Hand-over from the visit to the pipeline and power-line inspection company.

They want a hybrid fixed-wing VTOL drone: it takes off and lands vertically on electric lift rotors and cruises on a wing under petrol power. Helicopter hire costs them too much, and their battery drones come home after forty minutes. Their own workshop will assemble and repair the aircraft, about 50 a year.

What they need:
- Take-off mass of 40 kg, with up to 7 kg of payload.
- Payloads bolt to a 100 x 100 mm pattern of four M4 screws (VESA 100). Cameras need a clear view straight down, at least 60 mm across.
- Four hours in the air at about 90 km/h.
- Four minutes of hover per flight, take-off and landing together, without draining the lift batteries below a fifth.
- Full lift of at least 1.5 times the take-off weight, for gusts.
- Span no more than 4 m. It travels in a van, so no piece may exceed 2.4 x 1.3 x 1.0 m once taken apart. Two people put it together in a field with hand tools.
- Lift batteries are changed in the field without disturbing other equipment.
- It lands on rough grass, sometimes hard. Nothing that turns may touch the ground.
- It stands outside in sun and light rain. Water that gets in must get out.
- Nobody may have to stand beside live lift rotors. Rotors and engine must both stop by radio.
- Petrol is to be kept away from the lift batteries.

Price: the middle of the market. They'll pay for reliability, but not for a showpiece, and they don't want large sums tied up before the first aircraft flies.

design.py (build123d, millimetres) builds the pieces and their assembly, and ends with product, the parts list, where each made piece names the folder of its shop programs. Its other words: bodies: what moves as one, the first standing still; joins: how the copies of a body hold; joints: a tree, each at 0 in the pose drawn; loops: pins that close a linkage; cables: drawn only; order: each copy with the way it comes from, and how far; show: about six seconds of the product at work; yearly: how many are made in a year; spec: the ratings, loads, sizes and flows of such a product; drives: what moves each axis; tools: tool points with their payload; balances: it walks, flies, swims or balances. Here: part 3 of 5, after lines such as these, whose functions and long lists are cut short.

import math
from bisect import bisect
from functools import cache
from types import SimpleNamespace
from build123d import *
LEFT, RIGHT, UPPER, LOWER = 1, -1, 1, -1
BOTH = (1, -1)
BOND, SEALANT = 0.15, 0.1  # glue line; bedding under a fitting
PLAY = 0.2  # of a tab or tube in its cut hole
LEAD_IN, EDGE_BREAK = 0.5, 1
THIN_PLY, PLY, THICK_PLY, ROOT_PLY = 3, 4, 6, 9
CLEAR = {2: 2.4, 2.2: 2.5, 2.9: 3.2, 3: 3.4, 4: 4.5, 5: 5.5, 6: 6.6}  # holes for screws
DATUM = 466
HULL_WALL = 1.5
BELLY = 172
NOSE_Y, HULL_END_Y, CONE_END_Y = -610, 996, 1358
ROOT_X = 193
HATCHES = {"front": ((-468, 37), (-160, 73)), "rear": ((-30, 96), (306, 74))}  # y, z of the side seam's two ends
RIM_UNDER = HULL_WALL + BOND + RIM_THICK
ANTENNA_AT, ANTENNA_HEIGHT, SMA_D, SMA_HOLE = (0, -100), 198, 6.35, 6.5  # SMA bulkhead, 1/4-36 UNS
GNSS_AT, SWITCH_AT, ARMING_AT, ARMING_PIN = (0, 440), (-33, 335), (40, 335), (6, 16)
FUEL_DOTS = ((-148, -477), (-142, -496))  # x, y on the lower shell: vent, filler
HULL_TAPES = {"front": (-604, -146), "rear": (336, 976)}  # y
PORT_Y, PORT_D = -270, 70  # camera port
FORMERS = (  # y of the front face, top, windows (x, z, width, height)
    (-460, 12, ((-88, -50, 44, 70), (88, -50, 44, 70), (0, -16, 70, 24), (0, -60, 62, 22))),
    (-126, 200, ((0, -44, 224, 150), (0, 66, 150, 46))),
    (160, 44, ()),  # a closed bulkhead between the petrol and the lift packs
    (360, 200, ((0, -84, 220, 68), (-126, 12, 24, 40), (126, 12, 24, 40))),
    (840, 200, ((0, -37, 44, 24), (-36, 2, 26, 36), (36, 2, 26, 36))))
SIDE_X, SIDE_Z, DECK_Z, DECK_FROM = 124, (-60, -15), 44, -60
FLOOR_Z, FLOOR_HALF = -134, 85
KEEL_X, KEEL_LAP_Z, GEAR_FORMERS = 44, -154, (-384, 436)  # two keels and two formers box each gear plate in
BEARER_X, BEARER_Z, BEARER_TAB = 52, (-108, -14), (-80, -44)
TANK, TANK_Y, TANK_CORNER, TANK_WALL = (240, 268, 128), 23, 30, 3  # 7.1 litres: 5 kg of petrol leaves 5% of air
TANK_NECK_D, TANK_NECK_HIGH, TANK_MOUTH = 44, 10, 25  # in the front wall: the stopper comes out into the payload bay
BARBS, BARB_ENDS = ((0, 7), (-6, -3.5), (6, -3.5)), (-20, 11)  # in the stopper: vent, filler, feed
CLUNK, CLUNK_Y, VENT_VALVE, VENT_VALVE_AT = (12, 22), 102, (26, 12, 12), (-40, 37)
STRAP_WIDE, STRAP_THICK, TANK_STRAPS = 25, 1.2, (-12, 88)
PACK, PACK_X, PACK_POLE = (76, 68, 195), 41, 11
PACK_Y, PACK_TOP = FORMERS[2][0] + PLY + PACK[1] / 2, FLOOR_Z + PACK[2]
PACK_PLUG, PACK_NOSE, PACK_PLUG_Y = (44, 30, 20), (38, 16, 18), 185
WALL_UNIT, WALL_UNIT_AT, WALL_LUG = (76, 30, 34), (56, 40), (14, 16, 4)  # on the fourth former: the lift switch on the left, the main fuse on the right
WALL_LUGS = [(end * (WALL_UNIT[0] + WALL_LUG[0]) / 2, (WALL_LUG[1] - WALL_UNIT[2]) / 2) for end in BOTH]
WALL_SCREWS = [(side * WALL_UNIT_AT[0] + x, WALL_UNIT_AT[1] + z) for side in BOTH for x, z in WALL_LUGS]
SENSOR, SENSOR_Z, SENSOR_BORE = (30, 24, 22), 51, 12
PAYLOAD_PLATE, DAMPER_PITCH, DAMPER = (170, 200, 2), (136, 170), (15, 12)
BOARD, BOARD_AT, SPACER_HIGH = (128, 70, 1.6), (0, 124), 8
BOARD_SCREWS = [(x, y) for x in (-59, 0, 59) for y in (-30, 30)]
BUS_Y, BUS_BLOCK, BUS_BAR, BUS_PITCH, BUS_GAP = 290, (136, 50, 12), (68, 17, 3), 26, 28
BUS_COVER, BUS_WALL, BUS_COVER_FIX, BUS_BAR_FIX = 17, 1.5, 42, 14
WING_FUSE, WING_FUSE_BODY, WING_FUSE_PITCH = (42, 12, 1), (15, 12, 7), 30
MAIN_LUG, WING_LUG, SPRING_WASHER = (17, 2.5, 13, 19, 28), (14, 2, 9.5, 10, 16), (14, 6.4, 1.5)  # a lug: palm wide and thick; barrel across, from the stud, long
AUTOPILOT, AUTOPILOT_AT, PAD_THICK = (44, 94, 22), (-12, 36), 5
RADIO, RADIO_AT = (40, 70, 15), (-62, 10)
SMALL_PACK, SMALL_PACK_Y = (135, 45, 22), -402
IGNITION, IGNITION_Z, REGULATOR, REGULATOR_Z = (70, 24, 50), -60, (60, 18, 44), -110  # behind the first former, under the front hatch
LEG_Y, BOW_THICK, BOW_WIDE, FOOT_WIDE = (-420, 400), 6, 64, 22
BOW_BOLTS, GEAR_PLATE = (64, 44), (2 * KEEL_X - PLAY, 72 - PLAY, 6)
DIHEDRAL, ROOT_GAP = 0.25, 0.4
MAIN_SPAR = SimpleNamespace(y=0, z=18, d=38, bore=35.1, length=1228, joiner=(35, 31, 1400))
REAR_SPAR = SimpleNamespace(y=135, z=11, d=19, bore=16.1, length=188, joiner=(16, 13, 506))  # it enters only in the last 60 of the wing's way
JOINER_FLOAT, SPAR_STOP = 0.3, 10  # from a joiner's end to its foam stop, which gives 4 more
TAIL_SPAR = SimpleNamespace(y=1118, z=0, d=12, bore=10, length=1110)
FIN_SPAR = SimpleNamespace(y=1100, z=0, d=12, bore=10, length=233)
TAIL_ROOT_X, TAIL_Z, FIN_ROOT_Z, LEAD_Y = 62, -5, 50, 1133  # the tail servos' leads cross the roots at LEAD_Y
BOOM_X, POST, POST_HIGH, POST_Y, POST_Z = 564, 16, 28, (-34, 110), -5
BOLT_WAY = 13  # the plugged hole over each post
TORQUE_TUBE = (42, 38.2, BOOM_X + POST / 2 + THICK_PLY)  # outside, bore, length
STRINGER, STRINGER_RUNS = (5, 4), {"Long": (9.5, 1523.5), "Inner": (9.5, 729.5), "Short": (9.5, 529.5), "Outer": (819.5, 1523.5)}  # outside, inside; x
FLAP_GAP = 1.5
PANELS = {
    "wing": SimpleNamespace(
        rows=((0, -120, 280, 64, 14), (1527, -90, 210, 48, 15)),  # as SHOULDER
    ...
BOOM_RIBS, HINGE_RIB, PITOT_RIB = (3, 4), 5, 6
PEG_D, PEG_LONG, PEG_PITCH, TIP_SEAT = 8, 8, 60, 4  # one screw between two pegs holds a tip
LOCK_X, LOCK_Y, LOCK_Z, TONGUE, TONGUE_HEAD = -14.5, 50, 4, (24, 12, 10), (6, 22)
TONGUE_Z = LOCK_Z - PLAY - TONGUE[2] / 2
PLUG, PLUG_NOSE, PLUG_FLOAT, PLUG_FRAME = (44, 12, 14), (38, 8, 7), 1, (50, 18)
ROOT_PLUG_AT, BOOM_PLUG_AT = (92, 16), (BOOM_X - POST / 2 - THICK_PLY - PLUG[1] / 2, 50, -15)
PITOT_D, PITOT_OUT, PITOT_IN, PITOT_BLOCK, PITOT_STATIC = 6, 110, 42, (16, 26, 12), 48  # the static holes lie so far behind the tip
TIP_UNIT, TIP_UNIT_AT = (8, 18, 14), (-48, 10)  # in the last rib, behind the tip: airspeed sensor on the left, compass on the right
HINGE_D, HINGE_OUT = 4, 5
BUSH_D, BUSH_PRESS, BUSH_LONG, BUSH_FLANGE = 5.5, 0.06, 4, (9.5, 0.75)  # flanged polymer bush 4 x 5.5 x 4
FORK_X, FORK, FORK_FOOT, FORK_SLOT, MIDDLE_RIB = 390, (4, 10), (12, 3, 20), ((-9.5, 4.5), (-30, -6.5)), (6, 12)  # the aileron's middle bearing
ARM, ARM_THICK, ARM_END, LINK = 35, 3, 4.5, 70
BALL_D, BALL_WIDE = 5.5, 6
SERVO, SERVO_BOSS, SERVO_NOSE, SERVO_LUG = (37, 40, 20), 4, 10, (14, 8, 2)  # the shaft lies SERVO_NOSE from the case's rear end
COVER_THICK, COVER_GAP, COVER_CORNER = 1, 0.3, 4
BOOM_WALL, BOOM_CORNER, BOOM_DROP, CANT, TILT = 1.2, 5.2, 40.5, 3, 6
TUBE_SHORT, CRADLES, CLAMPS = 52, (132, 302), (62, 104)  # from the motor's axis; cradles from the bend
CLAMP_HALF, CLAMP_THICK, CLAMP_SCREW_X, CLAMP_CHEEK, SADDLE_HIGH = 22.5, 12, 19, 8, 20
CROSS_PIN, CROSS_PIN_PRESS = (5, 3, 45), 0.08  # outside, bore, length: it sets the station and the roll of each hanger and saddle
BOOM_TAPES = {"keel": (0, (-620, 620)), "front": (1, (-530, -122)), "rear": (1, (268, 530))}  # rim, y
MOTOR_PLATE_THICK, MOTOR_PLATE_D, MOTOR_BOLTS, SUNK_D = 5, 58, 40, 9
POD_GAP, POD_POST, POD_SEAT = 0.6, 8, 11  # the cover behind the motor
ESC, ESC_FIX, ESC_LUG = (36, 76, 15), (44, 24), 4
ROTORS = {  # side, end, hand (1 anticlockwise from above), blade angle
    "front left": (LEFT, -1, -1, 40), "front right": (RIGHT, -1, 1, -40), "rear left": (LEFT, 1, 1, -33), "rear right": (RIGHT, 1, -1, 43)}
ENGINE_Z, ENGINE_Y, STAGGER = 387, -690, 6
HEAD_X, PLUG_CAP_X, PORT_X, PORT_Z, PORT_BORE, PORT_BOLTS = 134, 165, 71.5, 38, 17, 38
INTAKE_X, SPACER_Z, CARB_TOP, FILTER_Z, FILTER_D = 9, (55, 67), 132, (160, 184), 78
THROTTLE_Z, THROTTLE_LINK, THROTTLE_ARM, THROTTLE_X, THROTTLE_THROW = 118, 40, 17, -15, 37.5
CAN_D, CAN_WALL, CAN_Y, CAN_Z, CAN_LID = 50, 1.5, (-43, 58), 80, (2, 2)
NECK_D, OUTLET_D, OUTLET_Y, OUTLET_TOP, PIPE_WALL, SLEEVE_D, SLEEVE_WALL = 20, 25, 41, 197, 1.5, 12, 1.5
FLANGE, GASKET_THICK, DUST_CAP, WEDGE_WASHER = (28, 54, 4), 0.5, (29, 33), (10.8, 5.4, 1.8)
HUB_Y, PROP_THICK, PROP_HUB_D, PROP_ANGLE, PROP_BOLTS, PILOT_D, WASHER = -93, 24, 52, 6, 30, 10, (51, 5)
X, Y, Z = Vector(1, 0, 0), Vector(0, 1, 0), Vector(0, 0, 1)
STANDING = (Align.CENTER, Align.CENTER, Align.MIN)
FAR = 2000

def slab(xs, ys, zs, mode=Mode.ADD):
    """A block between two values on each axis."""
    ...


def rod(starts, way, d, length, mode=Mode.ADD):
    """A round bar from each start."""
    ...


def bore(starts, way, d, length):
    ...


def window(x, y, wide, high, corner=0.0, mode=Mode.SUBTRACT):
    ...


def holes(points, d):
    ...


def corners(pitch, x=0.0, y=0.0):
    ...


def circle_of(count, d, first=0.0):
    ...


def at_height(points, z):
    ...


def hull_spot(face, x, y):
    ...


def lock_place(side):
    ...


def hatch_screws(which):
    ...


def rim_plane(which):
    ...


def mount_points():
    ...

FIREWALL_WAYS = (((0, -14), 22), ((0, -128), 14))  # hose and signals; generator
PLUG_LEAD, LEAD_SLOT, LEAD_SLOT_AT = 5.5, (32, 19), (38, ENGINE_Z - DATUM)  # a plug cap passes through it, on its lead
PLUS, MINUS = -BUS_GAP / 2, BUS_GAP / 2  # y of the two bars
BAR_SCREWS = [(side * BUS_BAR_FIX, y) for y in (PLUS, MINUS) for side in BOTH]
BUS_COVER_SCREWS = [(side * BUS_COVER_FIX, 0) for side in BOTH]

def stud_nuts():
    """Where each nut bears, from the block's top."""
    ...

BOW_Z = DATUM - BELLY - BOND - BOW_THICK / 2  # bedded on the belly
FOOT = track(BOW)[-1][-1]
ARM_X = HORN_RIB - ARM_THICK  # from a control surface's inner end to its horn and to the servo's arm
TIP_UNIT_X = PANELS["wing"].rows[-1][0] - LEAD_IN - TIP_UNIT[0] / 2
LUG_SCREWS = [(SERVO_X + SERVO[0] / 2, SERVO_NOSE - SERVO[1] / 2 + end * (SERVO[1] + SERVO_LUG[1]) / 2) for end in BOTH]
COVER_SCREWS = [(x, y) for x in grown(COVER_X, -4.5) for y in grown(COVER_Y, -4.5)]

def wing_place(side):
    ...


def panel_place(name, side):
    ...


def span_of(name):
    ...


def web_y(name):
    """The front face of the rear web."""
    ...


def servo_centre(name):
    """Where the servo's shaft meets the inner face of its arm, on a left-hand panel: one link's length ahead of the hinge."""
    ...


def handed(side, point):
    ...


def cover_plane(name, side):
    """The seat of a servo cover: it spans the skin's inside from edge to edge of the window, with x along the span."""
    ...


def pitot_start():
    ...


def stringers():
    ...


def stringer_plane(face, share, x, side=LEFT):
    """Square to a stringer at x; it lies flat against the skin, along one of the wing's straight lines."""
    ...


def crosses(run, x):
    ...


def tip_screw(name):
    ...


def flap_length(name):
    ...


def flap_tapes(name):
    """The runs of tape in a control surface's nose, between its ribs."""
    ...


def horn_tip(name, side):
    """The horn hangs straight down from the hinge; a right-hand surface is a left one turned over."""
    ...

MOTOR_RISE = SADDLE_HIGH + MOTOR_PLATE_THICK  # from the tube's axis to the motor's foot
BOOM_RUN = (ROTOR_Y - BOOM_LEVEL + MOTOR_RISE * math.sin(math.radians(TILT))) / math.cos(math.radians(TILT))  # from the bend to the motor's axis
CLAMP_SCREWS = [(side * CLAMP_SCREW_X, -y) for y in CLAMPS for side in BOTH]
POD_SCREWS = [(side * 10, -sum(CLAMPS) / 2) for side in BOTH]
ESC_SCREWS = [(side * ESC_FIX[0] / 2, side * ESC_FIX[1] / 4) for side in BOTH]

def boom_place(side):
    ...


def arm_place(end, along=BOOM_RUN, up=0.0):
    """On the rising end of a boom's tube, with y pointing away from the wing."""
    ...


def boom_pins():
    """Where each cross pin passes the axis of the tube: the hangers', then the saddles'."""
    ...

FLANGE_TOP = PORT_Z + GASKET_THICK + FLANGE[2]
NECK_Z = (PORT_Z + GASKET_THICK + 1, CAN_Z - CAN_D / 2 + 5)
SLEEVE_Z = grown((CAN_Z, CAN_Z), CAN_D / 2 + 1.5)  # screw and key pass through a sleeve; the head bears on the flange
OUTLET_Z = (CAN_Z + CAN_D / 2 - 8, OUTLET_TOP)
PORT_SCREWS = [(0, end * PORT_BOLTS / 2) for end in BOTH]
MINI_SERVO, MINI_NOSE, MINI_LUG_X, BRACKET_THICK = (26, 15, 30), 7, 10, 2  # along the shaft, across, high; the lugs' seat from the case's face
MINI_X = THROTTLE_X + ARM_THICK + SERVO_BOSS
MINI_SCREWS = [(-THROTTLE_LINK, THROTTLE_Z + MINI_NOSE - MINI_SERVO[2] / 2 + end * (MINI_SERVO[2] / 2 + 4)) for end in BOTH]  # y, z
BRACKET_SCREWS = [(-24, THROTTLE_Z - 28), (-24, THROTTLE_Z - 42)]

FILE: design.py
@cache
def make_link_ball():
    with BuildPart() as ball:
        Sphere(BALL_D / 2, rotation=(0, 90, 0))
        rod((-BALL_WIDE / 2, 0, 0), X, 4.2, BALL_WIDE)
        bore((-BALL_WIDE / 2, 0, 0), X, 3.1, BALL_WIDE)
    return ball.part


@cache
def make_bush():
    with BuildPart() as bush:
        rod((0, 0, 0), Z, *BUSH_FLANGE)
        rod((0, 0, 0), -Z, BUSH_D + BUSH_PRESS, BUSH_LONG - BUSH_FLANGE[1])
        bore((0, 0, -BUSH_LONG), Z, HINGE_D + 0.06, 2 * BUSH_LONG)
    return bush.part


@cache
def make_hinge_rod(name):
    with BuildPart() as shaft:
        rod((-HINGE_OUT, 0, 0), X, HINGE_D, flap_length(name) + 2 * HINGE_OUT)
        chamfer(shaft.edges().filter_by(GeomType.CIRCLE), LEAD_IN)
    return shaft.part


# ---------------------------------------------------------------- Bought: electrics and fittings


@cache
def make_box(size, corner=2):
    """A battery or a cased unit, standing on z = 0."""
    with BuildPart() as unit:
        Box(*size, align=STANDING)
        fillet(unit.edges().filter_by(Axis.Z), corner)
    return unit.part


@cache
def make_autopilot():
    with BuildPart() as unit:
        add(make_box((*AUTOPILOT[:2], 12)))
        with Locations((0, 0, 12)):
            add(make_box((38, 38, AUTOPILOT[2] - 12), 4))
        with Locations((0, 0, 12)), GridLocations(13, 70, 3, 2):
            Box(10, 14, 6, mode=Mode.SUBTRACT)  # keyed sockets
    return unit.part


def keyed_nose(size, male):
    """A plug's nose below z = 0, with a lead-in; or the pocket for it, with a funnel."""
    with BuildSketch() as section:
        Trapezoid(size[0] - PLAY * male, size[1] - PLAY * male, 78)
    with BuildPart() as nose:
        extrude(section.sketch, amount=-size[2] - LEAD_IN * (not male))
        if male:
            chamfer(nose.edges().group_by(Axis.Z)[0], EDGE_BREAK)
        else:
            extrude(Pos(0, 0, -LEAD_IN) * section.sketch, amount=LEAD_IN, taper=-45)
    return nose.part


@cache
def make_lift_battery():
    with BuildPart() as pack:
        add(make_box(PACK))
        with Locations((0, PACK_PLUG_Y - PACK_Y, PACK[2])):
            add(keyed_nose(PACK_NOSE, False), mode=Mode.SUBTRACT)
    return pack.part


@cache
def make_battery_plug():
    """Its leads leave at a right angle; the pins inside are not drawn"""
    with BuildPart() as plug:
        add(make_box(PACK_PLUG, 3))
        add(keyed_nose(PACK_NOSE, True))
    return plug.part


@cache
def make_wall_unit():
    """A cased unit on two lugs, with its terminals under the lid; its back lies at y = 0."""
    with BuildPart() as unit:
        slab((-WALL_UNIT[0] / 2, WALL_UNIT[0] / 2), (-WALL_UNIT[1], 0), (-WALL_UNIT[2] / 2, WALL_UNIT[2] / 2))
        fillet(unit.edges().filter_by(Axis.Y).group_by(Axis.Z)[-1], 3)
        with Locations(*[(x, -WALL_LUG[2] / 2, z) for x, z in WALL_LUGS]):
            Box(WALL_LUG[0], WALL_LUG[2], WALL_LUG[1])
        bore([(x, 0, z) for x, z in WALL_LUGS], -Y, CLEAR[4], WALL_LUG[2])
    return unit.part


@cache
def make_current_sensor():
    """The lead passes through it."""
    with BuildPart() as sensor:
        Box(*SENSOR)
        bore((-SENSOR[0] / 2, 0, 0), X, SENSOR_BORE, SENSOR[0])
    return sensor.part


@cache
def make_wing_fuse():
    with BuildPart() as fuse:
        with BuildSketch():
            RectangleRounded(*WING_FUSE[:2], 3)
            holes([(end * WING_FUSE_PITCH / 2, 0) for end in BOTH], CLEAR[6])
        extrude(amount=WING_FUSE[2])
        Box(*WING_FUSE_BODY, align=STANDING)
    return fuse.part


@cache
def make_plug(male):
    """The halves meet at z = 0; the pins inside are not drawn"""
    with BuildPart() as plug:
        slab((-PLUG[0] / 2, PLUG[0] / 2), (-PLUG[1] / 2, PLUG[1] / 2), (0, PLUG[2] if male else -PLUG[2]))
        add(keyed_nose(PLUG_NOSE, male), mode=Mode.ADD if male else Mode.SUBTRACT)
        if not male:
            add(socket_rib(PLUG_FLOAT), mode=Mode.SUBTRACT)
    return plug.part


def socket_rib(deeper):
    with BuildPart() as rib:
        with BuildSketch(Plane.XY.offset(2 - PLUG[2])):
            Rectangle(*PLUG_FRAME)
            window(0, 0, *(size - 2 * (PLUG_FLOAT + deeper) for size in PLUG[:2]))
        extrude(amount=2)
    return rib.part


@cache
def make_socket_frame():
    """Its rib lies in the socket's groove: the socket floats, and finds the wing's plug."""
    with BuildPart() as frame:
        with BuildSketch():
            Rectangle(*PLUG_FRAME)
            window(0, 0, *(size + 2 * PLUG_FLOAT for size in PLUG[:2]))
        extrude(amount=2 - PLUG[2])
        add(socket_rib(0))
    return frame.part


@cache
def make_strap(wide, high, corner):
    with BuildPart() as strap:
        with BuildSketch():
            RectangleRounded(wide + 2 * STRAP_THICK, high + 2 * STRAP_THICK, corner + STRAP_THICK)
            window(0, 0, wide, high, corner)
        extrude(amount=STRAP_WIDE / 2, both=True)
    return strap.part


@cache
def make_battery_strap():
    """Passes under the floor and over both plugs: it holds the packs down and the plugs in."""
    half = [(PACK_X + PACK[0] / 2, FLOOR_Z - PLY), (PACK_X + PACK[0] / 2, PACK_TOP), (PACK_X + PACK_PLUG[0] / 2, PACK_TOP + PACK_PLUG[2])]
    inside = half + [(-x, z) for x, z in half[::-1]]
    with BuildPart() as strap:
        with BuildSketch():
            Polygon(*inside, align=None)
            offset(amount=STRAP_THICK)
            Polygon(*inside, align=None, mode=Mode.SUBTRACT)
        extrude(amount=STRAP_WIDE / 2, both=True)
    return strap.part


@cache
def make_lug(size, upright):
    wide, thick, barrel, start, long = size
    with BuildPart() as lug:
        with BuildSketch():
            Circle(wide / 2)
            Polygon((0, -wide / 2), (start + 2, -barrel / 3), (start + 2, barrel / 3), (0, wide / 2), align=None)
            holes([(0, 0)], SPRING_WASHER[1])
        extrude(amount=thick)
        if upright:
            rod((start, 0, 0), Z, barrel, long)
        else:
            rod((start, 0, barrel / 2 + SEALANT), X, barrel, long)
    return lug.part


@cache
def make_stopper():
    """Expands in the tank's mouth; three barbed tubes pass through for vent, filler and feed."""
    with BuildPart() as stopper:
        rod((0, 0, 0), Z, 31, 3)
        rod((0, 0, 0), -Z, TANK_MOUTH + 1, 12)
        rod(at_height(BARBS, BARB_ENDS[0]), Z, 4.5, BARB_ENDS[1] - BARB_ENDS[0])
        bore(at_height(BARBS, BARB_ENDS[0]), Z, 3, BARB_ENDS[1] - BARB_ENDS[0])
    return stopper.part


@cache
def make_clunk():
    """A weight in a felt filter, on a limp hose: it follows the fuel."""
    with BuildPart() as clunk:
        rod((0, 0, 0), Z, *CLUNK)
        rod((0, 0, 0), -Z, 4.5, 8)
        bore((0, 0, -8), Z, 3, CLUNK[1] + 6)
    return clunk.part


@cache
def make_vent_valve():
    with BuildPart() as valve:
        Box(*VENT_VALVE)
        fillet(valve.edges().filter_by(Axis.X), 2)
        bore((-VENT_VALVE[0] / 2, 0, 0), X, 3, VENT_VALVE[0])
    return valve.part


def stud_part(profile, d, length):
    """A fitting turned from a profile of (radius, z), on a threaded stud that passes the shell."""
    with BuildPart() as fitting:
        with BuildSketch(Plane.XZ):
            Polygon((0, -length), (d / 2, -length), (d / 2, 0), *profile, (0, profile[-1][1]), align=None)
        revolve(axis=Axis.Z)
    return fitting.part


@cache
def make_antenna():
    return stud_part(((4.5, 0), (4.5, 8), (6, 8), (6, 26), (5, 28), (4.5, 130), (2.5, 150), (2.2, ANTENNA_HEIGHT - 1), (1.2, ANTENNA_HEIGHT)), SMA_D, 9)


@cache
def make_gnss():
    return stud_part(((12, 0), (12, 2), (5, 3), (5, 8), (27, 9), (30, 12), (29, 16), (22, 19), (10, 20)), 6, 9)


@cache
def make_arming_socket():
    with BuildPart() as socket:
        add(stud_part(((10.5, 0), (10.5, 2)), 16, 20))
        bore((0, 0, 2), -Z, ARMING_PIN[0] + PLAY / 2, ARMING_PIN[1] + 1)
    return socket.part


@cache
def make_arming_plug():
    """While this safety pin is in its socket, the lift switch cannot close."""
    with BuildPart() as plug:
        rod((0, 0, 0), -Z, *ARMING_PIN)
        chamfer(plug.edges().group_by(Axis.Z)[0], EDGE_BREAK)
        rod((0, 0, 0), Z, 9, 2)
        rod((0, 0, 2), Z, 14, 4)
        chamfer(plug.edges().group_by(Axis.Z)[-1], EDGE_BREAK)
    return plug.part


@cache
def make_fuel_dot():
    with BuildPart() as dot:
        add(stud_part(((4.5, 0), (4.5, 1.2), (3.5, 2)), 6, 12))
        bore((0, 0, -12), Z, 3, 14)
    return dot.part


@cache
def make_filler_plug():
    with BuildPart() as plug:
        rod((0, 0, 0), Z, 7, 1.5)
        chamfer(plug.edges().group_by(Axis.Z)[-1], LEAD_IN)
        rod((0, 0, 0), -Z, 3.7, 8)
    return plug.part


@cache
def make_switch():
    with BuildPart() as switch:
        slab((-6.5, 6.5), (-4, 4), (-13, -3))
        slab((-5, 5), (-0.4, 0.4), (-18, -13))
        rod((0, 0, -3), Z, 6, 8)
        rod((0, 0, 5), Z, 3, 9.7)
    return switch.part


@cache
def make_pitot():
    """The bore takes the total pressure; four side holes, a ring chamber and a second bore the static."""
    ring = PITOT_STATIC - PITOT_OUT
    with BuildPart() as pitot:
        rod((0, -PITOT_OUT, 0), Y, PITOT_D, PITOT_OUT + PITOT_IN)
        fillet(pitot.edges().group_by(Axis.Y)[0], 1.8)
        for way in (X, Z):
            bore(Y * ring - way * PITOT_D, way, 0.8, 2 * PITOT_D)
        bore((0, ring - 2, 0), Y, PITOT_D - 1.2, 4)
        rod((0, ring - 2, 0), Y, 2.4, 4)
        bore((0, ring, 1.8), Y, 1, PITOT_IN - ring)
        bore((0, -PITOT_OUT, 0), Y, 1.5, PITOT_OUT + PITOT_IN)
    return pitot.part


# ---------------------------------------------------------------- Bought: fasteners

HEADS = {"ISO4762": {2: (3.8, 2), 3: (5.5, 3), 4: (7, 4), 5: (8.5, 5), 6: (10, 6)}, "ISO7380": {3: (5.7, 1.65), 4: (7.6, 2.2), 6: (10.5, 3.3)},
         "ISO10642": {4: (8.96, 2.48)}, "TAPPING": {2.2: (4.2, 1.8), 2.9: (5.5, 2.4)}}  # across, high
KEYS = {2: 1.5, 2.2: 1.5, 2.9: 2, 3: 2, 4: 2.5, 5: 4, 6: 4}
NUTS = {2: (4, 1.6), 3: (5.5, 2.4), 4: (7, 3.2), 6: (10, 5.2), SMA_D: (8, 1.7), 16: (19, 3)}  # across flats, high
THIN_NUT, FINE_NUT, LOCK_NUTS = 3.2, 3, {3: 4, 4: 5, 6: 7}


def hexagon(across):
    with BuildSketch() as sketch:
        RegularPolygon(across / 2, 6, major_radius=False)
    return sketch.sketch


@cache
def make_screw(kind, d, length):
    across, high = HEADS[kind][d]
    r, tip = across / 2, 1.8 * d / 2.2 if kind == "TAPPING" else 0.1 * d
    heads = {"ISO4762": [(d / 2, 0), (r, 0), (r, 0.9 * high), (r - 0.1 * high, high), (0, high)],
             "ISO10642": [(d / 2, -high), (r, 0), (0, 0)]}
    head = heads.get(kind, [(d / 2, 0), (r, 0), (r, 0.25 * high), (0.8 * r, 0.7 * high), (0.45 * r, high), (0, high)])
    with BuildPart() as screw:
        with BuildSketch(Plane.XZ):
            Polygon((0, -length), (0.25 if kind == "TAPPING" else 0.4 * d, -length), (d / 2, tip - length), *head, align=None)
        revolve(axis=Axis.Z)
        extrude(Pos(0, 0, head[-1][1]) * hexagon(KEYS[d]), amount=-0.55 * high, mode=Mode.SUBTRACT)
    return screw.part


@cache
def make_nut(d, high=None):
    with BuildPart() as nut:
        extrude(hexagon(NUTS[d][0]), amount=high or NUTS[d][1])
        bore((0, 0, 0), Z, d, 10)
    return nut.part


@cache
def make_lock_nut(d):
    with BuildPart() as nut:
        add(make_nut(d))
        rod((0, 0, 0), Z, 0.9 * NUTS[d][0], LOCK_NUTS[d])
        bore((0, 0, 0), Z, d, LOCK_NUTS[d])
    return nut.part


@cache
def make_standoff():
    with BuildPart() as standoff:
        extrude(hexagon(NUTS[3][0]), amount=SPACER_HIGH)
        rod((0, 0, 0), -Z, 3, PLY + LOCK_NUTS[3])
        bore((0, 0, SPACER_HIGH), -Z, 3, 6)
    return standoff.part


@cache
def make_grommet(d):
    with BuildPart() as grommet:
        rod((0, 0, 0), Z, d + 4, 1.5)
        rod((0, 0, 0), -Z, d + 0.5, THICK_PLY)
        bore((0, 0, -THICK_PLY), Z, d - 3, 2 * THICK_PLY)
    return grommet.part


@cache
def make_slit_grommet():
    """Opens along its slit to go round a lead."""
    with BuildPart() as grommet:
        for more, thick in ((4, 1.5), (0.5, -THICK_PLY)):
            with BuildSketch():
                SlotOverall(LEAD_SLOT[0] + more, LEAD_SLOT[1] + more, rotation=90)
            extrude(amount=thick)
        bore((0, 0, -THICK_PLY), Z, PLUG_LEAD, 2 * THICK_PLY)
        slab((-0.15, 0.15), (0, FAR), (-FAR, FAR), Mode.SUBTRACT)
    return grommet.part


@cache
def make_hole_plug():
    with BuildPart() as plug:
        rod((0, 0, 0), Z, BOLT_WAY + 3, 1.2)
        chamfer(plug.edges().group_by(Axis.Z)[-1], 0.7)
        rod((0, 0, 0), -Z, BOLT_WAY + 0.4, 3)
    return plug.part


@cache
def make_press_nut(d, flange, shank):
    with BuildPart() as nut:
        rod((0, 0, 0), Z, *flange)
        rod((0, 0, 0), -Z, *shank)
        bore((0, 0, flange[1]), -Z, d, flange[1] + shank[1])
    return nut.part


# ---------------------------------------------------------------- Putting it together
# Each function below places its copies, and notes their joins and the steps in which they go in.
# Glue is epoxy; a screw that has no lock nut goes into metal with medium threadlocker.

PLACES, BODIES, JOINS, ORDER, JOINTS, LOOPS, DRIVES = {}, {"airframe": []}, [], [], [], [], []
HULL_AT = Pos(0, 0, DATUM)
ENGINE_AT = Pos(0, ENGINE_Y, ENGINE_Z)
SIDE_NAME = {LEFT: "left", RIGHT: "right"}
FLAP_NAME = {"wing": "Aileron", "tailplane": "Elevator", "fin": "Rudder"}


def across(x):
    """A flat piece that stands across x, from there toward +x."""
    return Plane.YZ.offset(x).location


def athwart(y):
    """A flat piece that stands across y, from there toward -y."""
    return Plane.XZ.offset(-y).location


def facing(at, way):
    return Plane(at, z_dir=way).location


def point(place, *at):
    return (place * Pos(*at)).position


def heading(place, way):
    return point(place, *way) - place.position


def listed(vector):
    return [round(value, 5) for value in vector]


def copy(piece, place, body="airframe"):
    PLACES.setdefault(piece, []).append(place)
    BODIES.setdefault(body, []).append(name := f"{piece}-{len(PLACES[piece])}")
    return name


def join(how, first, *others):
    JOINS.extend([first, other, how] for other in others)


def put(order, names, way=None, travel=20, **more):
    """One step; gives back what it puts."""
    order.append({"put": names if isinstance(names, list) else [names], **({"from": listed(way), "travel": travel} if way else {}), **more})
    return names


def aside(name, order):
    ORDER.append({"group": name, "steps": order})
    return "@" + name


def fasten(order, piece, places, travel, body="airframe"):
    """Screws, nuts or inserts that go in side by side, each along its own z."""
    return put(order, [copy(piece, place, body) for place in places], heading(places[0], Z), travel)


def hinge(name, on, moves, at, axis, throw=None):
    JOINTS.append({"name": name, "type": "hinge", "on": on, "moves": moves, "at": listed(at), "axis": listed(axis), **({"range": [-throw, throw]} if throw else {})})


def fit_fitting(order, piece, face, at, nut, sag):
    """A fitting through the shell, with its nut inside."""
    place = HULL_AT * hull_spot(face, *at).location
    fitting, = fasten(order, piece, [place * Pos(0, 0, SEALANT)], 25)
    fasten(order, nut, [place * Pos(0, 0, -HULL_WALL - sag) * Rot(180, 0, 0)], 22)
    return fitting


def build_deck():
    order, top = [], HULL_AT * Pos(0, 0, DECK_Z + PLY)
    deck = put(order, copy("Deck", top * Pos(0, 0, -PLY)))
    feet = [top * Pos(*BOARD_AT, 0) * Pos(x, y, 0) for x, y in BOARD_SCREWS]
    fasten(order, "Standoff", feet, 12)
    fasten(order, "Lock nut M3", [foot * facing((0, 0, -PLY), -Z) for foot in feet], 10)
    put(order, copy("Power board", top * Pos(*BOARD_AT, SPACER_HIGH)), Z)
    fasten(order, "Button screw M3x6", [foot * Pos(0, 0, SPACER_HIGH + BOARD[2]) for foot in feet], 10)
    pad = put(order, copy("Autopilot pad", top * Pos(*AUTOPILOT_AT, 0)), Z)
    join("glue", pad, deck, put(order, copy("Autopilot", top * Pos(*AUTOPILOT_AT, PAD_THICK)), Z))
    join("glue", deck, put(order, copy("Data radio", top * Pos(*RADIO_AT, 0)), Z))
    return deck, aside("deck", order)


BUS_AT = HULL_AT * Pos(0, BUS_Y, SIDE_Z[1] + PLY + BUS_BLOCK[2])


def main_lug_place(row):
    return BUS_AT * Pos(0, row, BUS_BAR[2]) * Rot(0, 0, math.copysign(90, row))


def wing_lug_place(row, side):
    fused = row == PLUS
    return BUS_AT * Pos(side * (BUS_PITCH + WING_FUSE_PITCH * fused), row, BUS_BAR[2] + WING_FUSE[2] * fused) * Rot(0, 0, 90 - 90 * side)


def build_bus():
    order, rows = [], (PLUS, MINUS)
    block = put(order, copy("Bus block", BUS_AT))
    put(order, [copy("Lock nut M6", BUS_AT * Pos(at) * Rot(180, 0, 0)) for at in stud_nuts()], Z, 25)
    fasten(order, "Bus bar", [BUS_AT * Pos(0, row, 0) for row in rows], 20)
    fasten(order, "Tapping screw 2.9x9.5", [BUS_AT * Pos(x, y, BUS_BAR[2]) for x, y in BAR_SCREWS], 25)
    fasten(order, "Wing fuse", [BUS_AT * Pos(side * (BUS_PITCH + WING_FUSE_PITCH / 2), PLUS, BUS_BAR[2]) for side in BOTH], 20)
    seats = [BUS_AT * Pos(side * BUS_PITCH, PLUS, BUS_BAR[2] + WING_FUSE[2]) for side in BOTH]
    for piece, size, places in (("Main lug", MAIN_LUG, [main_lug_place(row) for row in rows]), ("Ring terminal", WING_LUG, [wing_lug_place(row, side) for row in rows for side in BOTH])):
        fasten(order, piece, places, 20)
        seats += [place * Pos(0, 0, size[1]) for place in places]
    fasten(order, "Spring washer M6", seats, 20)
    fasten(order, "Screw M6x16", [seat * Pos(0, 0, SPRING_WASHER[2]) for seat in seats], 30)
    fasten(order, "Bus cover", [BUS_AT], 35)
    fasten(order, "Tapping screw 2.9x9.5", [BUS_AT * Pos(x, y, BUS_COVER) for x, y in BUS_COVER_SCREWS], 15)
    return block, aside("bus", order)


def root_plug_place(side):
    return wing_place(side) * Plane((-side * ROOT_GAP / 2, *ROOT_PLUG_AT), x_dir=Y, z_dir=X * side).location

def boom_plug_place(side):
    return wing_place(side) * Plane(handed(side, BOOM_PLUG_AT), x_dir=Y, z_dir=-Z).location


TANK_AT = HULL_AT * Pos(0, TANK_Y, FLOOR_Z + TANK[2] / 2)
STOPPER_AT = TANK_AT * athwart(-TANK[1] / 2 - TANK_NECK_HIGH)
CLUNK_AT = HULL_AT * facing((0, CLUNK_Y, FLOOR_Z + TANK_WALL + CLUNK[0] / 2 - 0.3), Y)  # its felt flattens under it
VENT_AT = HULL_AT * Pos(VENT_VALVE_AT[0], FORMERS[1][0] - VENT_VALVE[1] / 2, VENT_VALVE_AT[1])
PAYLOAD_AT = HULL_AT * Pos(0, PORT_Y, FLOOR_Z + DAMPER[1])


def build_frame():
    """The plywood frame with all that it carries, ready to be lowered into the shell."""
    deck, deck_group = build_deck()
    order = []
    formers = [copy(f"Former {k + 1}", HULL_AT * athwart(y + PLY)) for k, (y, _, _) in enumerate(FORMERS)]
    put(order, formers[1])
    sides = put(order, [copy("Side frame", HULL_AT * across(x)) for x in (SIDE_X, -SIDE_X - PLY)], Y, 350)
    for k, way, travel in ((2, Y, 215), (3, Y, 15), (0, -Y, 15)):
        put(order, formers[k], way, travel)
    floor = put(order, copy("Floor", HULL_AT * Pos(0, 0, FLOOR_Z - PLY)), Y, 910)
    low = put(order, [copy(f"Gear former {k + 1}", HULL_AT * athwart(y + PLY)) for k, y in enumerate(GEAR_FORMERS)], -Z)
    keels = put(order, [copy("Keel", HULL_AT * across(x)) for x in (KEEL_X, -KEEL_X - PLY)], -Z, 40)
    join("glue", floor, *keels)
    for former in formers[:4] + low:
        join("glue", former, floor, *keels, *(sides if former in formers else ()))
    shelf = put(order, copy("Shelf", HULL_AT * Pos(0, 0, SIDE_Z[1])), Z, 120)
    join("glue", shelf, *sides, *formers[2:4])
    block, bus = build_bus()
    put(order, bus, Z, 50)
    join("glue", shelf, block)
    wall = FORMERS[3][0]
    join("press", formers[3], *fasten(order, "Press nut M4", [HULL_AT * facing((x, wall + PLY, z), Y) for x, z in WALL_SCREWS], 8))
    put(order, [copy(piece, HULL_AT * Pos(side * WALL_UNIT_AT[0], wall, WALL_UNIT_AT[1])) for piece, side in (("Lift switch", LEFT), ("Main fuse", RIGHT))], -Y)
    fasten(order, "Button screw M4x10", [HULL_AT * facing((x, wall - WALL_LUG[2], z), -Y) for x, z in WALL_SCREWS], 14)
    join("glue", formers[3], put(order, copy("Current sensor", HULL_AT * Pos(0, wall - SENSOR[1] / 2, SENSOR_Z)), -Y, 35))
    bearers = put(order, [copy("Engine bearer", HULL_AT * across(x)) for x in (BEARER_X, -BEARER_X - THICK_PLY)], -Y)
    front = FORMERS[0][0] + PLY
    ignition = put(order, copy("Ignition unit", HULL_AT * Pos(0, front + IGNITION[1] / 2, IGNITION_Z - IGNITION[2] / 2)), Y)
    regulator = put(order, copy("Generator regulator", HULL_AT * Pos(0, front + REGULATOR[1] / 2, REGULATOR_Z - REGULATOR[2] / 2)), Y)
    join("glue", formers[0], *bearers, ignition, regulator)  # the two units stick by foam tape
    feet = [HULL_AT * Pos(x, y, FLOOR_Z) for x, y in corners(DAMPER_PITCH, 0, PORT_Y)]
    fasten(order, "Payload damper", feet, 14)
    fasten(order, "Lock nut M4", [foot * facing((0, 0, -PLY), -Z) for foot in feet], 10)
    put(order, copy("Payload plate", PAYLOAD_AT), Z)
    fasten(order, "Button screw M4x6", [foot * Pos(0, 0, DAMPER[1] + PAYLOAD_PLATE[2]) for foot in feet], 10)
    tank = put(order, copy("Fuel tank", TANK_AT), Z, 190)
    join("rests", put(order, copy("Clunk", CLUNK_AT), path=[listed(Z * (TANK_AT.position.Z - CLUNK_AT.position.Z)), listed(-Y * TANK[1])]), tank)
    join("press", tank, put(order, copy("Tank stopper", STOPPER_AT), -Y, 30))  # its own screw swells it
    join("glue", formers[1], put(order, copy("Vent valve", VENT_AT), -Y))
    for y in TANK_STRAPS:
        strap = put(order, copy("Tank strap", Pos(0, y - TANK_Y, -PLY / 2) * TANK_AT * Rot(90, 0, 0)), in_place="tied")
        join("tie", strap, tank)
        join("glue", strap, floor)
    join("glue", floor, put(order, copy("Avionics battery", HULL_AT * Pos(0, SMALL_PACK_Y, FLOOR_Z)), Z))  # hook-and-loop tape
    sleeves = put(order, [copy(f"{name} sleeve", HULL_AT * facing((-ROOT_X, spar.y, spar.z), X)) for name, spar in (("Main", MAIN_SPAR), ("Rear", REAR_SPAR))], X, 330)
    ribs = []
    for side in BOTH:
        ribs.append(rib := put(order, copy("Shoulder rib", HULL_AT * across(side * (ROOT_X - THICK_PLY / 2) - THICK_PLY / 2)), X * side))
        socket = put(order, [copy(piece, root_plug_place(side)) for piece in ("Socket frame", "Socket")], X * side)
        join("glue", rib, *sleeves, socket[0], put(order, copy("Post", lock_place(side)), Z, 45))
    for sleeve in sleeves:
        join("glue", sleeve, *sides)
    put(order, deck_group, Z)
    join("glue", deck, *sides, formers[2])
    tube = put(order, copy("Tail tube", HULL_AT * facing((0, FORMERS[3][0], 0), Y)), Y)
    put(order, formers[4], Y, 200)
    join("glue", tube, *formers[3:])
    tapes = []
    for side in BOTH:
        tapes += put(order, [copy(f"Fuselage {which} tape {SIDE_NAME[side]}", HULL_AT) for which in HULL_TAPES], X * side)
    return SimpleNamespace(group=aside("frame", order), tapes=tapes, floor=floor, formers=formers, low=low, keels=keels, ribs=ribs, bearers=bearers, tube=tube)


def build_upper_shell():
    order = []
    shell = put(order, copy("Fuselage upper shell", HULL_AT))
    for which in HATCHES:
        rim_order = []
        rim = put(rim_order, copy(f"{which.title()} hatch rim", HULL_AT * rim_plane(which).location))
        for screw in hatch_screws(which):
            join("press", rim, *fasten(rim_order, "Press nut M4", [HULL_AT * screw.offset(-RIM_UNDER - SEALANT).location * Rot(180, 0, 0)], 12))
        put(order, aside(f"{which} rim", rim_order), -Z, 120)
        join("glue", rim, shell, put(order, copy(f"{which.title()} hatch seal", HULL_AT * rim_plane(which).location), Z, 40))
    fit_fitting(order, "Antenna", UPPER, ANTENNA_AT, "SMA nut", 0.1)
    fit_fitting(order, "Satellite receiver", UPPER, GNSS_AT, "Thin nut M6", 0.1)
    fit_fitting(order, "Arming socket", UPPER, ARMING_AT, "Panel nut M16", 0.3)
    switch = HULL_AT * hull_spot(UPPER, *SWITCH_AT).location
    put(order, copy("Ignition switch", switch * Pos(0, 0, 3 - HULL_WALL - 0.15)), heading(switch, -Z), 25)
    fasten(order, "Switch nut", [switch * Pos(0, 0, SEALANT)], 20)
    return shell, aside("upper shell", order)


def build_fuselage():
    frame, (upper, upper_group), wall_order = build_frame(), build_upper_shell(), []
    wall = put(wall_order, copy("Firewall", HULL_AT * athwart(NOSE_Y)))
    join("press", wall, *fasten(wall_order, "T-nut M6", [HULL_AT * facing((x, NOSE_Y, z), Y) for x, z in mount_points()], 12))
    fasten(wall_order, "Engine isolator", [HULL_AT * facing((x, NOSE_Y - THICK_PLY, z), -Y) for x, z in mount_points()], 20)
    slots = [HULL_AT * Pos(side * LEAD_SLOT_AT[0], 0, LEAD_SLOT_AT[1]) * athwart(NOSE_Y - THICK_PLY) for side in BOTH]
    join("press", wall, *fasten(wall_order, "Slit grommet", slots, 10))
    for (x, z), d in FIREWALL_WAYS:
        join("press", wall, *fasten(wall_order, f"Grommet {d}", [HULL_AT * facing((x, NOSE_Y - THICK_PLY, z), -Y)], 10))
    wall_group, order = aside("firewall", wall_order), []
    lower = put(order, copy("Fuselage lower shell", HULL_AT))
    inside = -BELLY + HULL_WALL + BOND
    plates = [copy("Gear plate", HULL_AT * Pos(0, y, inside)) for y in LEG_Y]
    join("glue", lower, *put(order, [*plates, copy("Port window", HULL_AT * Pos(0, PORT_Y, inside))], Z, 170))
    for plate, *formers in zip(plates, frame.formers[::3], frame.low):
        join("glue", plate, *formers, *frame.keels)
    dots = [fit_fitting(order, "Fuel dot", LOWER, at, "Thin nut M6", 0.1) for at in FUEL_DOTS]
    join("press", dots[1], *fasten(order, "Filler plug", [PLACES["Fuel dot"][1] * Pos(0, 0, 2)], 12))
    put(order, frame.group, Z, 170)
    put(order, upper_group, Z, 130)
    put(order, wall_group, -Y)
    join("glue", lower, upper, wall, *frame.formers, *frame.low, *frame.keels, *frame.ribs, *frame.tapes)
    join("glue", upper, *frame.formers[1::2], frame.formers[4], *frame.ribs, *frame.tapes)
    join("glue", wall, *frame.bearers)
    for y in LEG_Y:
        leg_order = []
        bow = put(leg_order, copy("Leg bow", Pos(0, y, BOW_Z)))
        join("glue", bow, *put(leg_order, [copy("Shoe", Pos(side * FOOT.X, y, 0)) for side in BOTH], -Z))
        put(order, aside(f"legs at {y}", leg_order), -Z)
        fasten(order, "Button screw M6x16", [facing((x, at, BOW_Z - BOW_THICK / 2), -Z) for x, at in corners(BOW_BOLTS, 0, y)], 20)
    return SimpleNamespace(order=order, shells=(lower, upper), frame=frame)


def surface_name(name, side):
    return "rudder" if name == "fin" else f"{SIDE_NAME[side]} {FLAP_NAME[name].lower()}"


def sided(name, piece, side):
    return f"{name.title()} {piece}" + ("" if name == "fin" else f" {SIDE_NAME[side]}")


def rib_place(name, side, x, thick):
    return panel_place(name, side) * across(side * (x + thick / 2) - thick / 2)


def build_wing_spars(side):
    """The tubes with their ribs, stringers and fittings. Like the fuselage's sleeves, the tubes are bonded on a jig of two master joiners, which sets their pitch."""
    order, at, ribs, out = [], wing_place(side), PANELS["wing"].ribs, X * side
    spars = []
    for name, spar in (("Main", MAIN_SPAR), ("Rear", REAR_SPAR)):
        tube_order, start, stop = [], lambda x: HULL_AT * facing((side * x, spar.y, spar.z), out), spar.joiner[2] / 2 + JOINER_FLOAT
        spars.append(put(tube_order, copy(f"{name} spar", start(ROOT_X + ROOT_GAP))))
        join("glue", spars[-1], put(tube_order, copy(f"{name} spar stop", start(stop)), out, ROOT_X + spar.length - stop + 10))
        spars.append(aside(f"{SIDE_NAME[side]} {name.lower()} spar", tube_order))
    main, main_group, rear, rear_group = spars
    placed = [copy(f"Wing rib {k + 1}", rib_place("wing", side, *rib)) for k, rib in enumerate(ribs[:-1])]
    inner, outer = [placed[k] for k in BOOM_RIBS]
    put(order, main_group)
    torque = put(order, copy("Torque tube", HULL_AT * facing((side * (ROOT_X + ROOT_GAP), MAIN_SPAR.y, MAIN_SPAR.z), out)), -out, TORQUE_TUBE[2] + 10)
    put(order, inner, -out, 570)
    posts = put(order, [copy("Post", at * Pos(side * BOOM_X, y, POST_Z)) for y in POST_Y], Z, 45)
    put(order, outer, out, 670)
    for post in posts:
        join("glue", post, inner, outer)
    join("glue", inner, put(order, copy("Socket", boom_plug_place(side)), -out))
    for k in (2, 1):
        put(order, placed[k], -out, ribs[k][0] + 15)
    put(order, rear_group, -out)
    root = put(order, placed[0], -out)
    join("glue", rear, *placed[:2])
    join("glue", torque, *placed[:HINGE_RIB])
    tongue = put(order, copy("Lock tongue", at * Pos(0, LOCK_Y, TONGUE_Z) * Rot(0, 0, 90 - 90 * side) * athwart(TONGUE[1] / 2)), out, 40)
    join("glue", root, tongue, put(order, copy("Plug", root_plug_place(side)), -out))
    for k in range(HINGE_RIB, len(placed)):
        put(order, placed[k], out, MAIN_SPAR.length - ribs[k][0] + 10)
    join("glue", main, torque, *placed[HINGE_RIB:])
    join("press", placed[HINGE_RIB], *fasten(order, "Hinge bush", [bush_place("wing", side, 0)], 10))
    laid = {UPPER: [], LOWER: []}
    for run, face, share in stringers():
        place = at * stringer_plane(face, share, STRINGER_RUNS[run][0], side).location
        laid[face].append(put(order, copy(f"{run} stringer", place), heading(place, Y), 10))
        join("glue", laid[face][-1], *(rib for rib, (x, _) in zip(placed, ribs) if crosses(run, x)))
    block = None
    if side == LEFT:
        block = put(order, copy("Pitot block", at * Pos(pitot_start() + Y * (PITOT_IN - PITOT_BLOCK[1] / 2 - 4))), -out)
        join("glue", block, placed[PITOT_RIB])
    return SimpleNamespace(ribs=placed, stringers=laid, block=block, group=aside(f"{SIDE_NAME[side]} spars", order))


def bush_place(name, side, end):
    """At the inner (0) or outer (1) end of a control surface, its flange in the gap."""
    panel = PANELS[name]
    x = span_of(name) if end else panel.flap_x - FLAP_GAP - BOND * (name != "wing")
    return panel_place(name, side) * facing((side * x, *panel.hinge), X * side * (1 - 2 * end))


def build_panel(name, side):
    """Tape, servo frame, ribs and web go on the lower skin; the upper skin closes it."""
    panel, at, order = PANELS[name], panel_place(name, side), []
    up = heading(at, Z)
    lower = put(order, copy(sided(name, "lower skin" if name != "fin" else "right skin", side), at))
    tape = put(order, copy(sided(name, "tape", side), at), up, 50)
    join("glue", lower, tape, put(order, copy(sided(name, "servo frame", side), at), up, 50))
    ribs = []
    if name == "wing":
        spars = build_wing_spars(side)
        put(order, spars.group, up, 50)
        ribs += spars.ribs
    ribs += put(order, [copy(f"{name.title()} rib {k + 1}", rib_place(name, side, *panel.ribs[k])) for k in range(len(ribs), len(panel.ribs))], up, 50)
    web = put(order, copy(f"{name.title()} rear web", at * Pos(0, web_y(name) + THIN_PLY / 2, 0) * Rot(0, 0, 90 - 90 * side) * athwart(THIN_PLY / 2)), up, 50)
    join("press", ribs[-1], *fasten(order, "Press nut M4", [at * facing((side * panel.ribs[-1][0], *tip_screw(name)), X * -side)], 8))
    if name == "wing":
        join("glue", web, put(order, copy("Aileron fork", at * Pos(side * (panel.flap_x + FORK_X), *panel.hinge)), Y))
    upper = put(order, copy(sided(name, "upper skin" if name != "fin" else "left skin", side), at), up, 55)
    join("glue", lower, upper, web, *ribs)
    join("glue", upper, tape, web, *ribs)
    if name == "wing":
        join("glue", lower, *spars.stringers[LOWER])
        join("glue", upper, *spars.stringers[UPPER])
        unit = at * Pos(side * TIP_UNIT_X, TIP_UNIT_AT[0], TIP_UNIT_AT[1] - TIP_UNIT[2] / 2)
        join("glue", ribs[-1], put(order, copy("Airspeed sensor" if side == LEFT else "Compass", unit), heading(at, X * side)))  # bedded in silicone
        if side == LEFT:
            join("glue", spars.block, put(order, copy("Pitot tube", at * Pos(pitot_start())), -Y, 50))
    return SimpleNamespace(order=order, ribs=ribs, upper=upper)


def link_up(order, body, label, piece, joints, way):
    """A pushrod on two balls, screwed to the arm and bolted to the horn. joints: the inner faces of arm and horn at their holes."""
    balls = [at + way * (ARM_THICK + BALL_WIDE / 2) for at in joints]
    along = Plane(balls[0], x_dir=way, z_dir=way.cross(balls[1] - balls[0])).location
    bodies = (f"{label} arm", body)
    put(order, [copy(piece, along, f"{label} pushrod"), *(copy(f"{piece} ball", Pos(at - balls[0]) * along, on) for at, on in zip(balls, bodies))], way, 10)
    put(order, copy("Lock nut M3", facing(joints[1], -way), body), Y, 10)
    for at, on, screw in zip(joints, bodies, ("Screw M3x10", "Screw M3x14")):
        fasten(order, screw, [facing(at + way * (ARM_THICK + BALL_WIDE), way)], 16, on)
    hinge(f"{label} pushrod", bodies[0], f"{label} pushrod", balls[0], way)
    LOOPS.append({"between": [f"{label} pushrod", body], "at": listed(balls[1]), "axis": listed(way)})


def build_servo(label, piece, case_at, arm_at, axis, throw, rated, peak):
    order, body = [], f"{label} arm"
    case, shaft = put(order, [copy(piece, case_at), copy(f"{piece} shaft", case_at, body)])
    join("press", shaft, put(order, copy(f"{piece} arm", arm_at, body), heading(arm_at, -X), 8))  # on a 25-tooth spline, drawn plain
    fasten(order, "Button screw M3x6", [arm_at * facing((0, 0, 0), -X)], 10, body)
    hinge(f"{label} servo", "airframe", body, case_at.position, axis, throw)
    DRIVES.append({"joint": f"{label} servo", "by": [case, shaft], "rated": rated, "peak": peak, "speed": 400})
    return aside(f"{label} servo", order)


def fit_controls(order, name, side):
    """Control surface, tip, servo, cover and pushrod."""
    panel, at, label, flap = PANELS[name], panel_place(name, side), surface_name(name, side), FLAP_NAME[name]
    out, down, axis = heading(at, X * side), heading(at, -Z), heading(at, X)
    flap_at, flap_order = at * Pos(side * panel.flap_x, *panel.hinge) * Rot(-panel.droop, 0, 0) * Rot(0, 90 - 90 * side, 0), []
    shaft = put(flap_order, copy(f"{flap} hinge rod", flap_at, label))
    ribs = [put(flap_order, copy(f"{flap} horn rib" + ("" if name == "fin" else f" {SIDE_NAME[side]}"), flap_at, label), -out, 30)]
    if name == "wing":
        ribs.append(put(flap_order, copy("Aileron middle rib", flap_at, label), out, flap_length(name) - FORK_X + 10))
    ribs.append(put(flap_order, copy(f"{flap} end rib", flap_at, label), out))
    tapes = put(flap_order, [copy(f"{flap} {which}tape", flap_at, label) for which in flap_tapes(name)], heading(flap_at, -Y), 30)
    shells = [put(flap_order, copy(f"{flap} shell {half}", flap_at, label), heading(flap_at, way), 30) for half, way in (("A", Z), ("B", -Z))]
    for rib in ribs:
        join("glue", rib, shaft, *shells)
    for tape in tapes:
        join("glue", tape, *shells)
    join("glue", *shells)
    put(order, aside(label, flap_order), path=[listed(out * 6), listed(Y * 45)])
    tip_order = []
    tip = put(tip_order, copy(sided(name, "tip", side) if name != "tailplane" else "Tailplane tip", at * Pos(side * span_of(name), 0, 0) * Rot(0, (90 - 90 * side) * (name == "tailplane"), 0)))
    join("press", tip, *fasten(tip_order, "Hinge bush", [bush_place(name, side, 1)], 10))
    put(order, aside(f"{label} tip", tip_order), out, 14)
    fasten(order, "Button screw M4x10", [at * facing((side * (span_of(name) + TIP_SEAT), *tip_screw(name)), X * side)], 80)
    hinge(label, "airframe", label, flap_at.position, axis)
    centre = at * Pos(handed(side, servo_centre(name)))
    put(order, build_servo(label, "Servo", centre * Rot(0, 90 - 90 * side, 0), centre * Rot(0, 0, 90 - 90 * side), axis, panel.throw, 2, 3), down, 45)
    fasten(order, "Tapping screw 2.9x9.5", [centre * facing((side * x, y, -SERVO_LUG[2] / 2), -Z) for x, y in LUG_SCREWS], 35)
    seat = at * cover_plane(name, side).location
    put(order, copy("Servo cover", seat * (Pos(0, 0, -COVER_THICK) if side == LEFT else Pos(0, 0, 0))), down, 30)
    fasten(order, "Tapping screw 2.2x6.5", [seat * facing((x, y, -side * COVER_THICK), -Z * side) for x, y in COVER_SCREWS], 10)
    link_up(order, label, label, "Pushrod", [point(centre, 0, 0, -ARM), point(flap_at, ARM_X, *horn_tip(name, side))], out)


def build_wing(side):
    wing = build_panel("wing", side)
    fit_controls(wing.order, "wing", side)
    return wing.upper, aside(f"{SIDE_NAME[side]} wing", wing.order)


def build_tail():
    order = []
    cone = put(order, copy("Tail cone", HULL_AT))
    spar = put(order, copy("Tail spar", HULL_AT * facing((-TAIL_SPAR.length / 2, TAIL_SPAR.y, TAIL_Z), X)), X, 625)
    fin_spar = put(order, copy("Fin spar", panel_place("fin", RIGHT) * facing((-PANELS["fin"].ribs[1][0] - THIN_PLY, FIN_SPAR.y, 0), X)), Z, 80)
    join("glue", cone, spar, fin_spar)
    for name, side in (("tailplane", LEFT), ("tailplane", RIGHT), ("fin", RIGHT)):
        panel = build_panel(name, side)
        join("press", cone, *fasten(order, "Hinge bush", [bush_place(name, side, 0)], 10))
        put(order, aside(f"{surface_name(name, side)} panel", panel.order), heading(panel_place(name, side), X * side), 500 if name != "fin" else 170)
        join("glue", *((spar, *panel.ribs) if name != "fin" else (fin_spar, *panel.ribs[:2])))
        join("glue", cone, panel.ribs[0])
        fit_controls(order, name, side)
    return cone, aside("tail", order)


def motor_place(side, end):
    return boom_place(side) * arm_place(end, BOOM_RUN, MOTOR_RISE)


def build_motor(label):
    side, end, _, angle = ROTORS[label]
    order, at = [], motor_place(side, end)
    under = at * Pos(0, 0, -MOTOR_PLATE_THICK)
    put(order, copy("Motor plate", under))
    motor = put(order, [copy("Lift motor stator", at), copy("Lift motor bell", at * Rot(0, 0, angle), f"{label} rotor")], heading(at, Z))
    fasten(order, "Countersunk screw M4x12", [under * facing((x, y, 0), -Z) for x, y in circle_of(4, MOTOR_BOLTS, 45)], 15)
    put(order, copy("Speed controller", under), heading(at, -Z))
    fasten(order, "Screw M3x8", [under * facing((x, y, -ESC_LUG), -Z) for x, y in ESC_SCREWS], 15)
    hinge(f"{label} rotor", "airframe", f"{label} rotor", at.position, heading(at, Z))
    DRIVES.append({"joint": f"{label} rotor", "by": motor, "rated": 4.5, "peak": 7, "speed": 30000})
    return aside(f"{label} motor", order)


def build_boom(side):
    order, at, standing = [], boom_place(side), athwart(CLAMP_THICK / 2)
    tube, pins = put(order, copy("Boom tube", at)), iter(boom_pins())

    def fix(piece, place):
        fitting = put(order, copy(piece, place * standing), heading(place, Z), 30)
        pin, = fasten(order, "Spring pin 5x45", [at * facing(next(pins) - X * CROSS_PIN[2] / 2, X)], 50)
        join("glue", tube, fitting)
        join("press", pin, fitting, tube)

    cradles, ends = [], {label: rotor[1] for label, rotor in ROTORS.items() if rotor[0] == side}
    for end in BOTH:
        for k, along in enumerate(CRADLES):
            cradles.append(put(order, copy(f"Boom cradle {k + 1}", at * arm_place(end, along) * athwart(THIN_PLY)), heading(at * arm_place(end), Y), BOOM_RUN - along))
    for y in POST_Y:
        fix("Hanger", wing_place(side) * Pos(side * BOOM_X, y, -BOOM_DROP) * Rot(0, 0, 90 - 90 * side))
    for end in BOTH:
        for y in CLAMPS:
            fix("Clamp saddle", at * arm_place(end, BOOM_RUN - y))
    shells = [put(order, copy("Boom shell left", at), heading(at, X), 70)]
    tapes = put(order, [copy(f"Boom {which} tape", at) for which in BOOM_TAPES], heading(at, -X), 40)
    shells.append(put(order, copy("Boom shell right", at), heading(at, -X), 70))
    for cradle in cradles:
        join("glue", cradle, tube, *shells)
    join("glue", *shells)
    for shell in shells:
        join("glue", shell, *tapes)
    for label, end in ends.items():
        foot = motor_place(side, end)
        put(order, build_motor(label), heading(foot, Z), 45)
        fasten(order, "Screw M3x14", [foot * Pos(x, y, 0) for x, y in CLAMP_SCREWS], 25)
        fasten(order, "Pod cover", [foot], 20)
        fasten(order, "Screw M3x16", [foot * Pos(x, y, POD_SEAT) for x, y in POD_SCREWS], 20)
    return aside(f"{SIDE_NAME[side]} boom", order)


def silencer_place(side):
    return ENGINE_AT * Pos(side * PORT_X, side * STAGGER, 0)


def build_silencer(side):
    """TIG welded, from the flange up."""
    order, at = [], silencer_place(side)
    flange = put(order, copy("Silencer flange", at * Pos(0, 0, FLANGE_TOP - FLANGE[2])))
    neck = put(order, copy("Silencer neck", at * Pos(0, 0, NECK_Z[0])), Z)
    can = put(order, copy("Silencer can", at * Pos(0, 0, CAN_Z)), Z)
    sleeves = put(order, [copy("Silencer sleeve", at * Pos(x, y, SLEEVE_Z[0])) for x, y in PORT_SCREWS], Z, 70)
    outlet = put(order, copy("Silencer outlet", at * Pos(0, OUTLET_Y, OUTLET_Z[0])), Z)
    lids = [put(order, copy("Silencer lid", at * facing((0, y, CAN_Z), way)), way) for y, way in zip(CAN_Y, (-Y, Y))]
    join("weld", neck, flange)
    join("weld", can, neck, *sleeves, outlet, *lids)
    return aside(f"{SIDE_NAME[side]} silencer", order)


CRANK_AT = ENGINE_AT * Rot(0, PROP_ANGLE, 0)
INTAKE_AT = ENGINE_AT * Pos(INTAKE_X, 0, 0)


def build_engine():
    order, lever = [], ENGINE_AT * Pos(THROTTLE_X, 0, THROTTLE_Z)
    case, shaft = copy("Crankcase", ENGINE_AT), copy("Crankshaft", CRANK_AT, "propeller")
    put(order, [case, shaft, copy("Generator stator", ENGINE_AT), copy("Generator bell", CRANK_AT, "propeller"),
                *(copy(f"Cylinder {SIDE_NAME[side]}", ENGINE_AT * Pos(0, side * STAGGER, 0)) for side in BOTH),
                *(copy("Plug cap", ENGINE_AT * Pos(0, side * STAGGER, 0) * Rot(0, 90 - 90 * side, 0)) for side in BOTH),
                *(copy(piece, INTAKE_AT) for piece in ("Heat spacer", "Carburettor", "Air filter")), copy("Throttle", lever, "throttle")])
    hinge("propeller", "airframe", "propeller", ENGINE_AT.position, -Y)
    DRIVES.append({"joint": "propeller", "by": [case, shaft], "rated": 5, "peak": 6, "speed": 51000})
    hinge("throttle", "airframe", "throttle", lever.position, X)
    seat, servo_order = MINI_X + MINI_LUG_X, []
    servo = lever * Pos(0, -THROTTLE_LINK, 0)
    put(servo_order, copy("Throttle bracket", ENGINE_AT * across(seat)))
    put(servo_order, build_servo("throttle", "Throttle servo", servo, servo, X, THROTTLE_THROW, 0.5, 0.7), -X, 25)
    fasten(servo_order, "Screw M2x6", [ENGINE_AT * facing((seat - 2, y, z), -X) for y, z in MINI_SCREWS], 7)
    fasten(servo_order, "Nut M2", [ENGINE_AT * facing((seat + BRACKET_THICK, y, z), X) for y, z in MINI_SCREWS], 20)
    put(order, aside("throttle bracket", servo_order), -Y, 30)
    fasten(order, "Screw M3x8", [ENGINE_AT * facing((seat, y, z), -X) for y, z in BRACKET_SCREWS], 12)
    link_up(order, "throttle", "throttle", "Throttle link", [point(at, ARM_THICK, 0, -THROTTLE_ARM) for at in (servo, lever)], -X)
    for side in BOTH:
        put(order, copy("Exhaust gasket", silencer_place(side) * Pos(0, 0, PORT_Z)), Z)
        put(order, build_silencer(side), Z)
        seats = [silencer_place(side) * Pos(x, y, FLANGE_TOP) for x, y in PORT_SCREWS]
        put(order, [copy("Wedge-lock washer M5", seat) for seat in seats], X * side)
        fasten(order, "Screw M5x16", [seat * Pos(0, 0, WEDGE_WASHER[2]) for seat in seats], 85)
    return aside("engine", order)
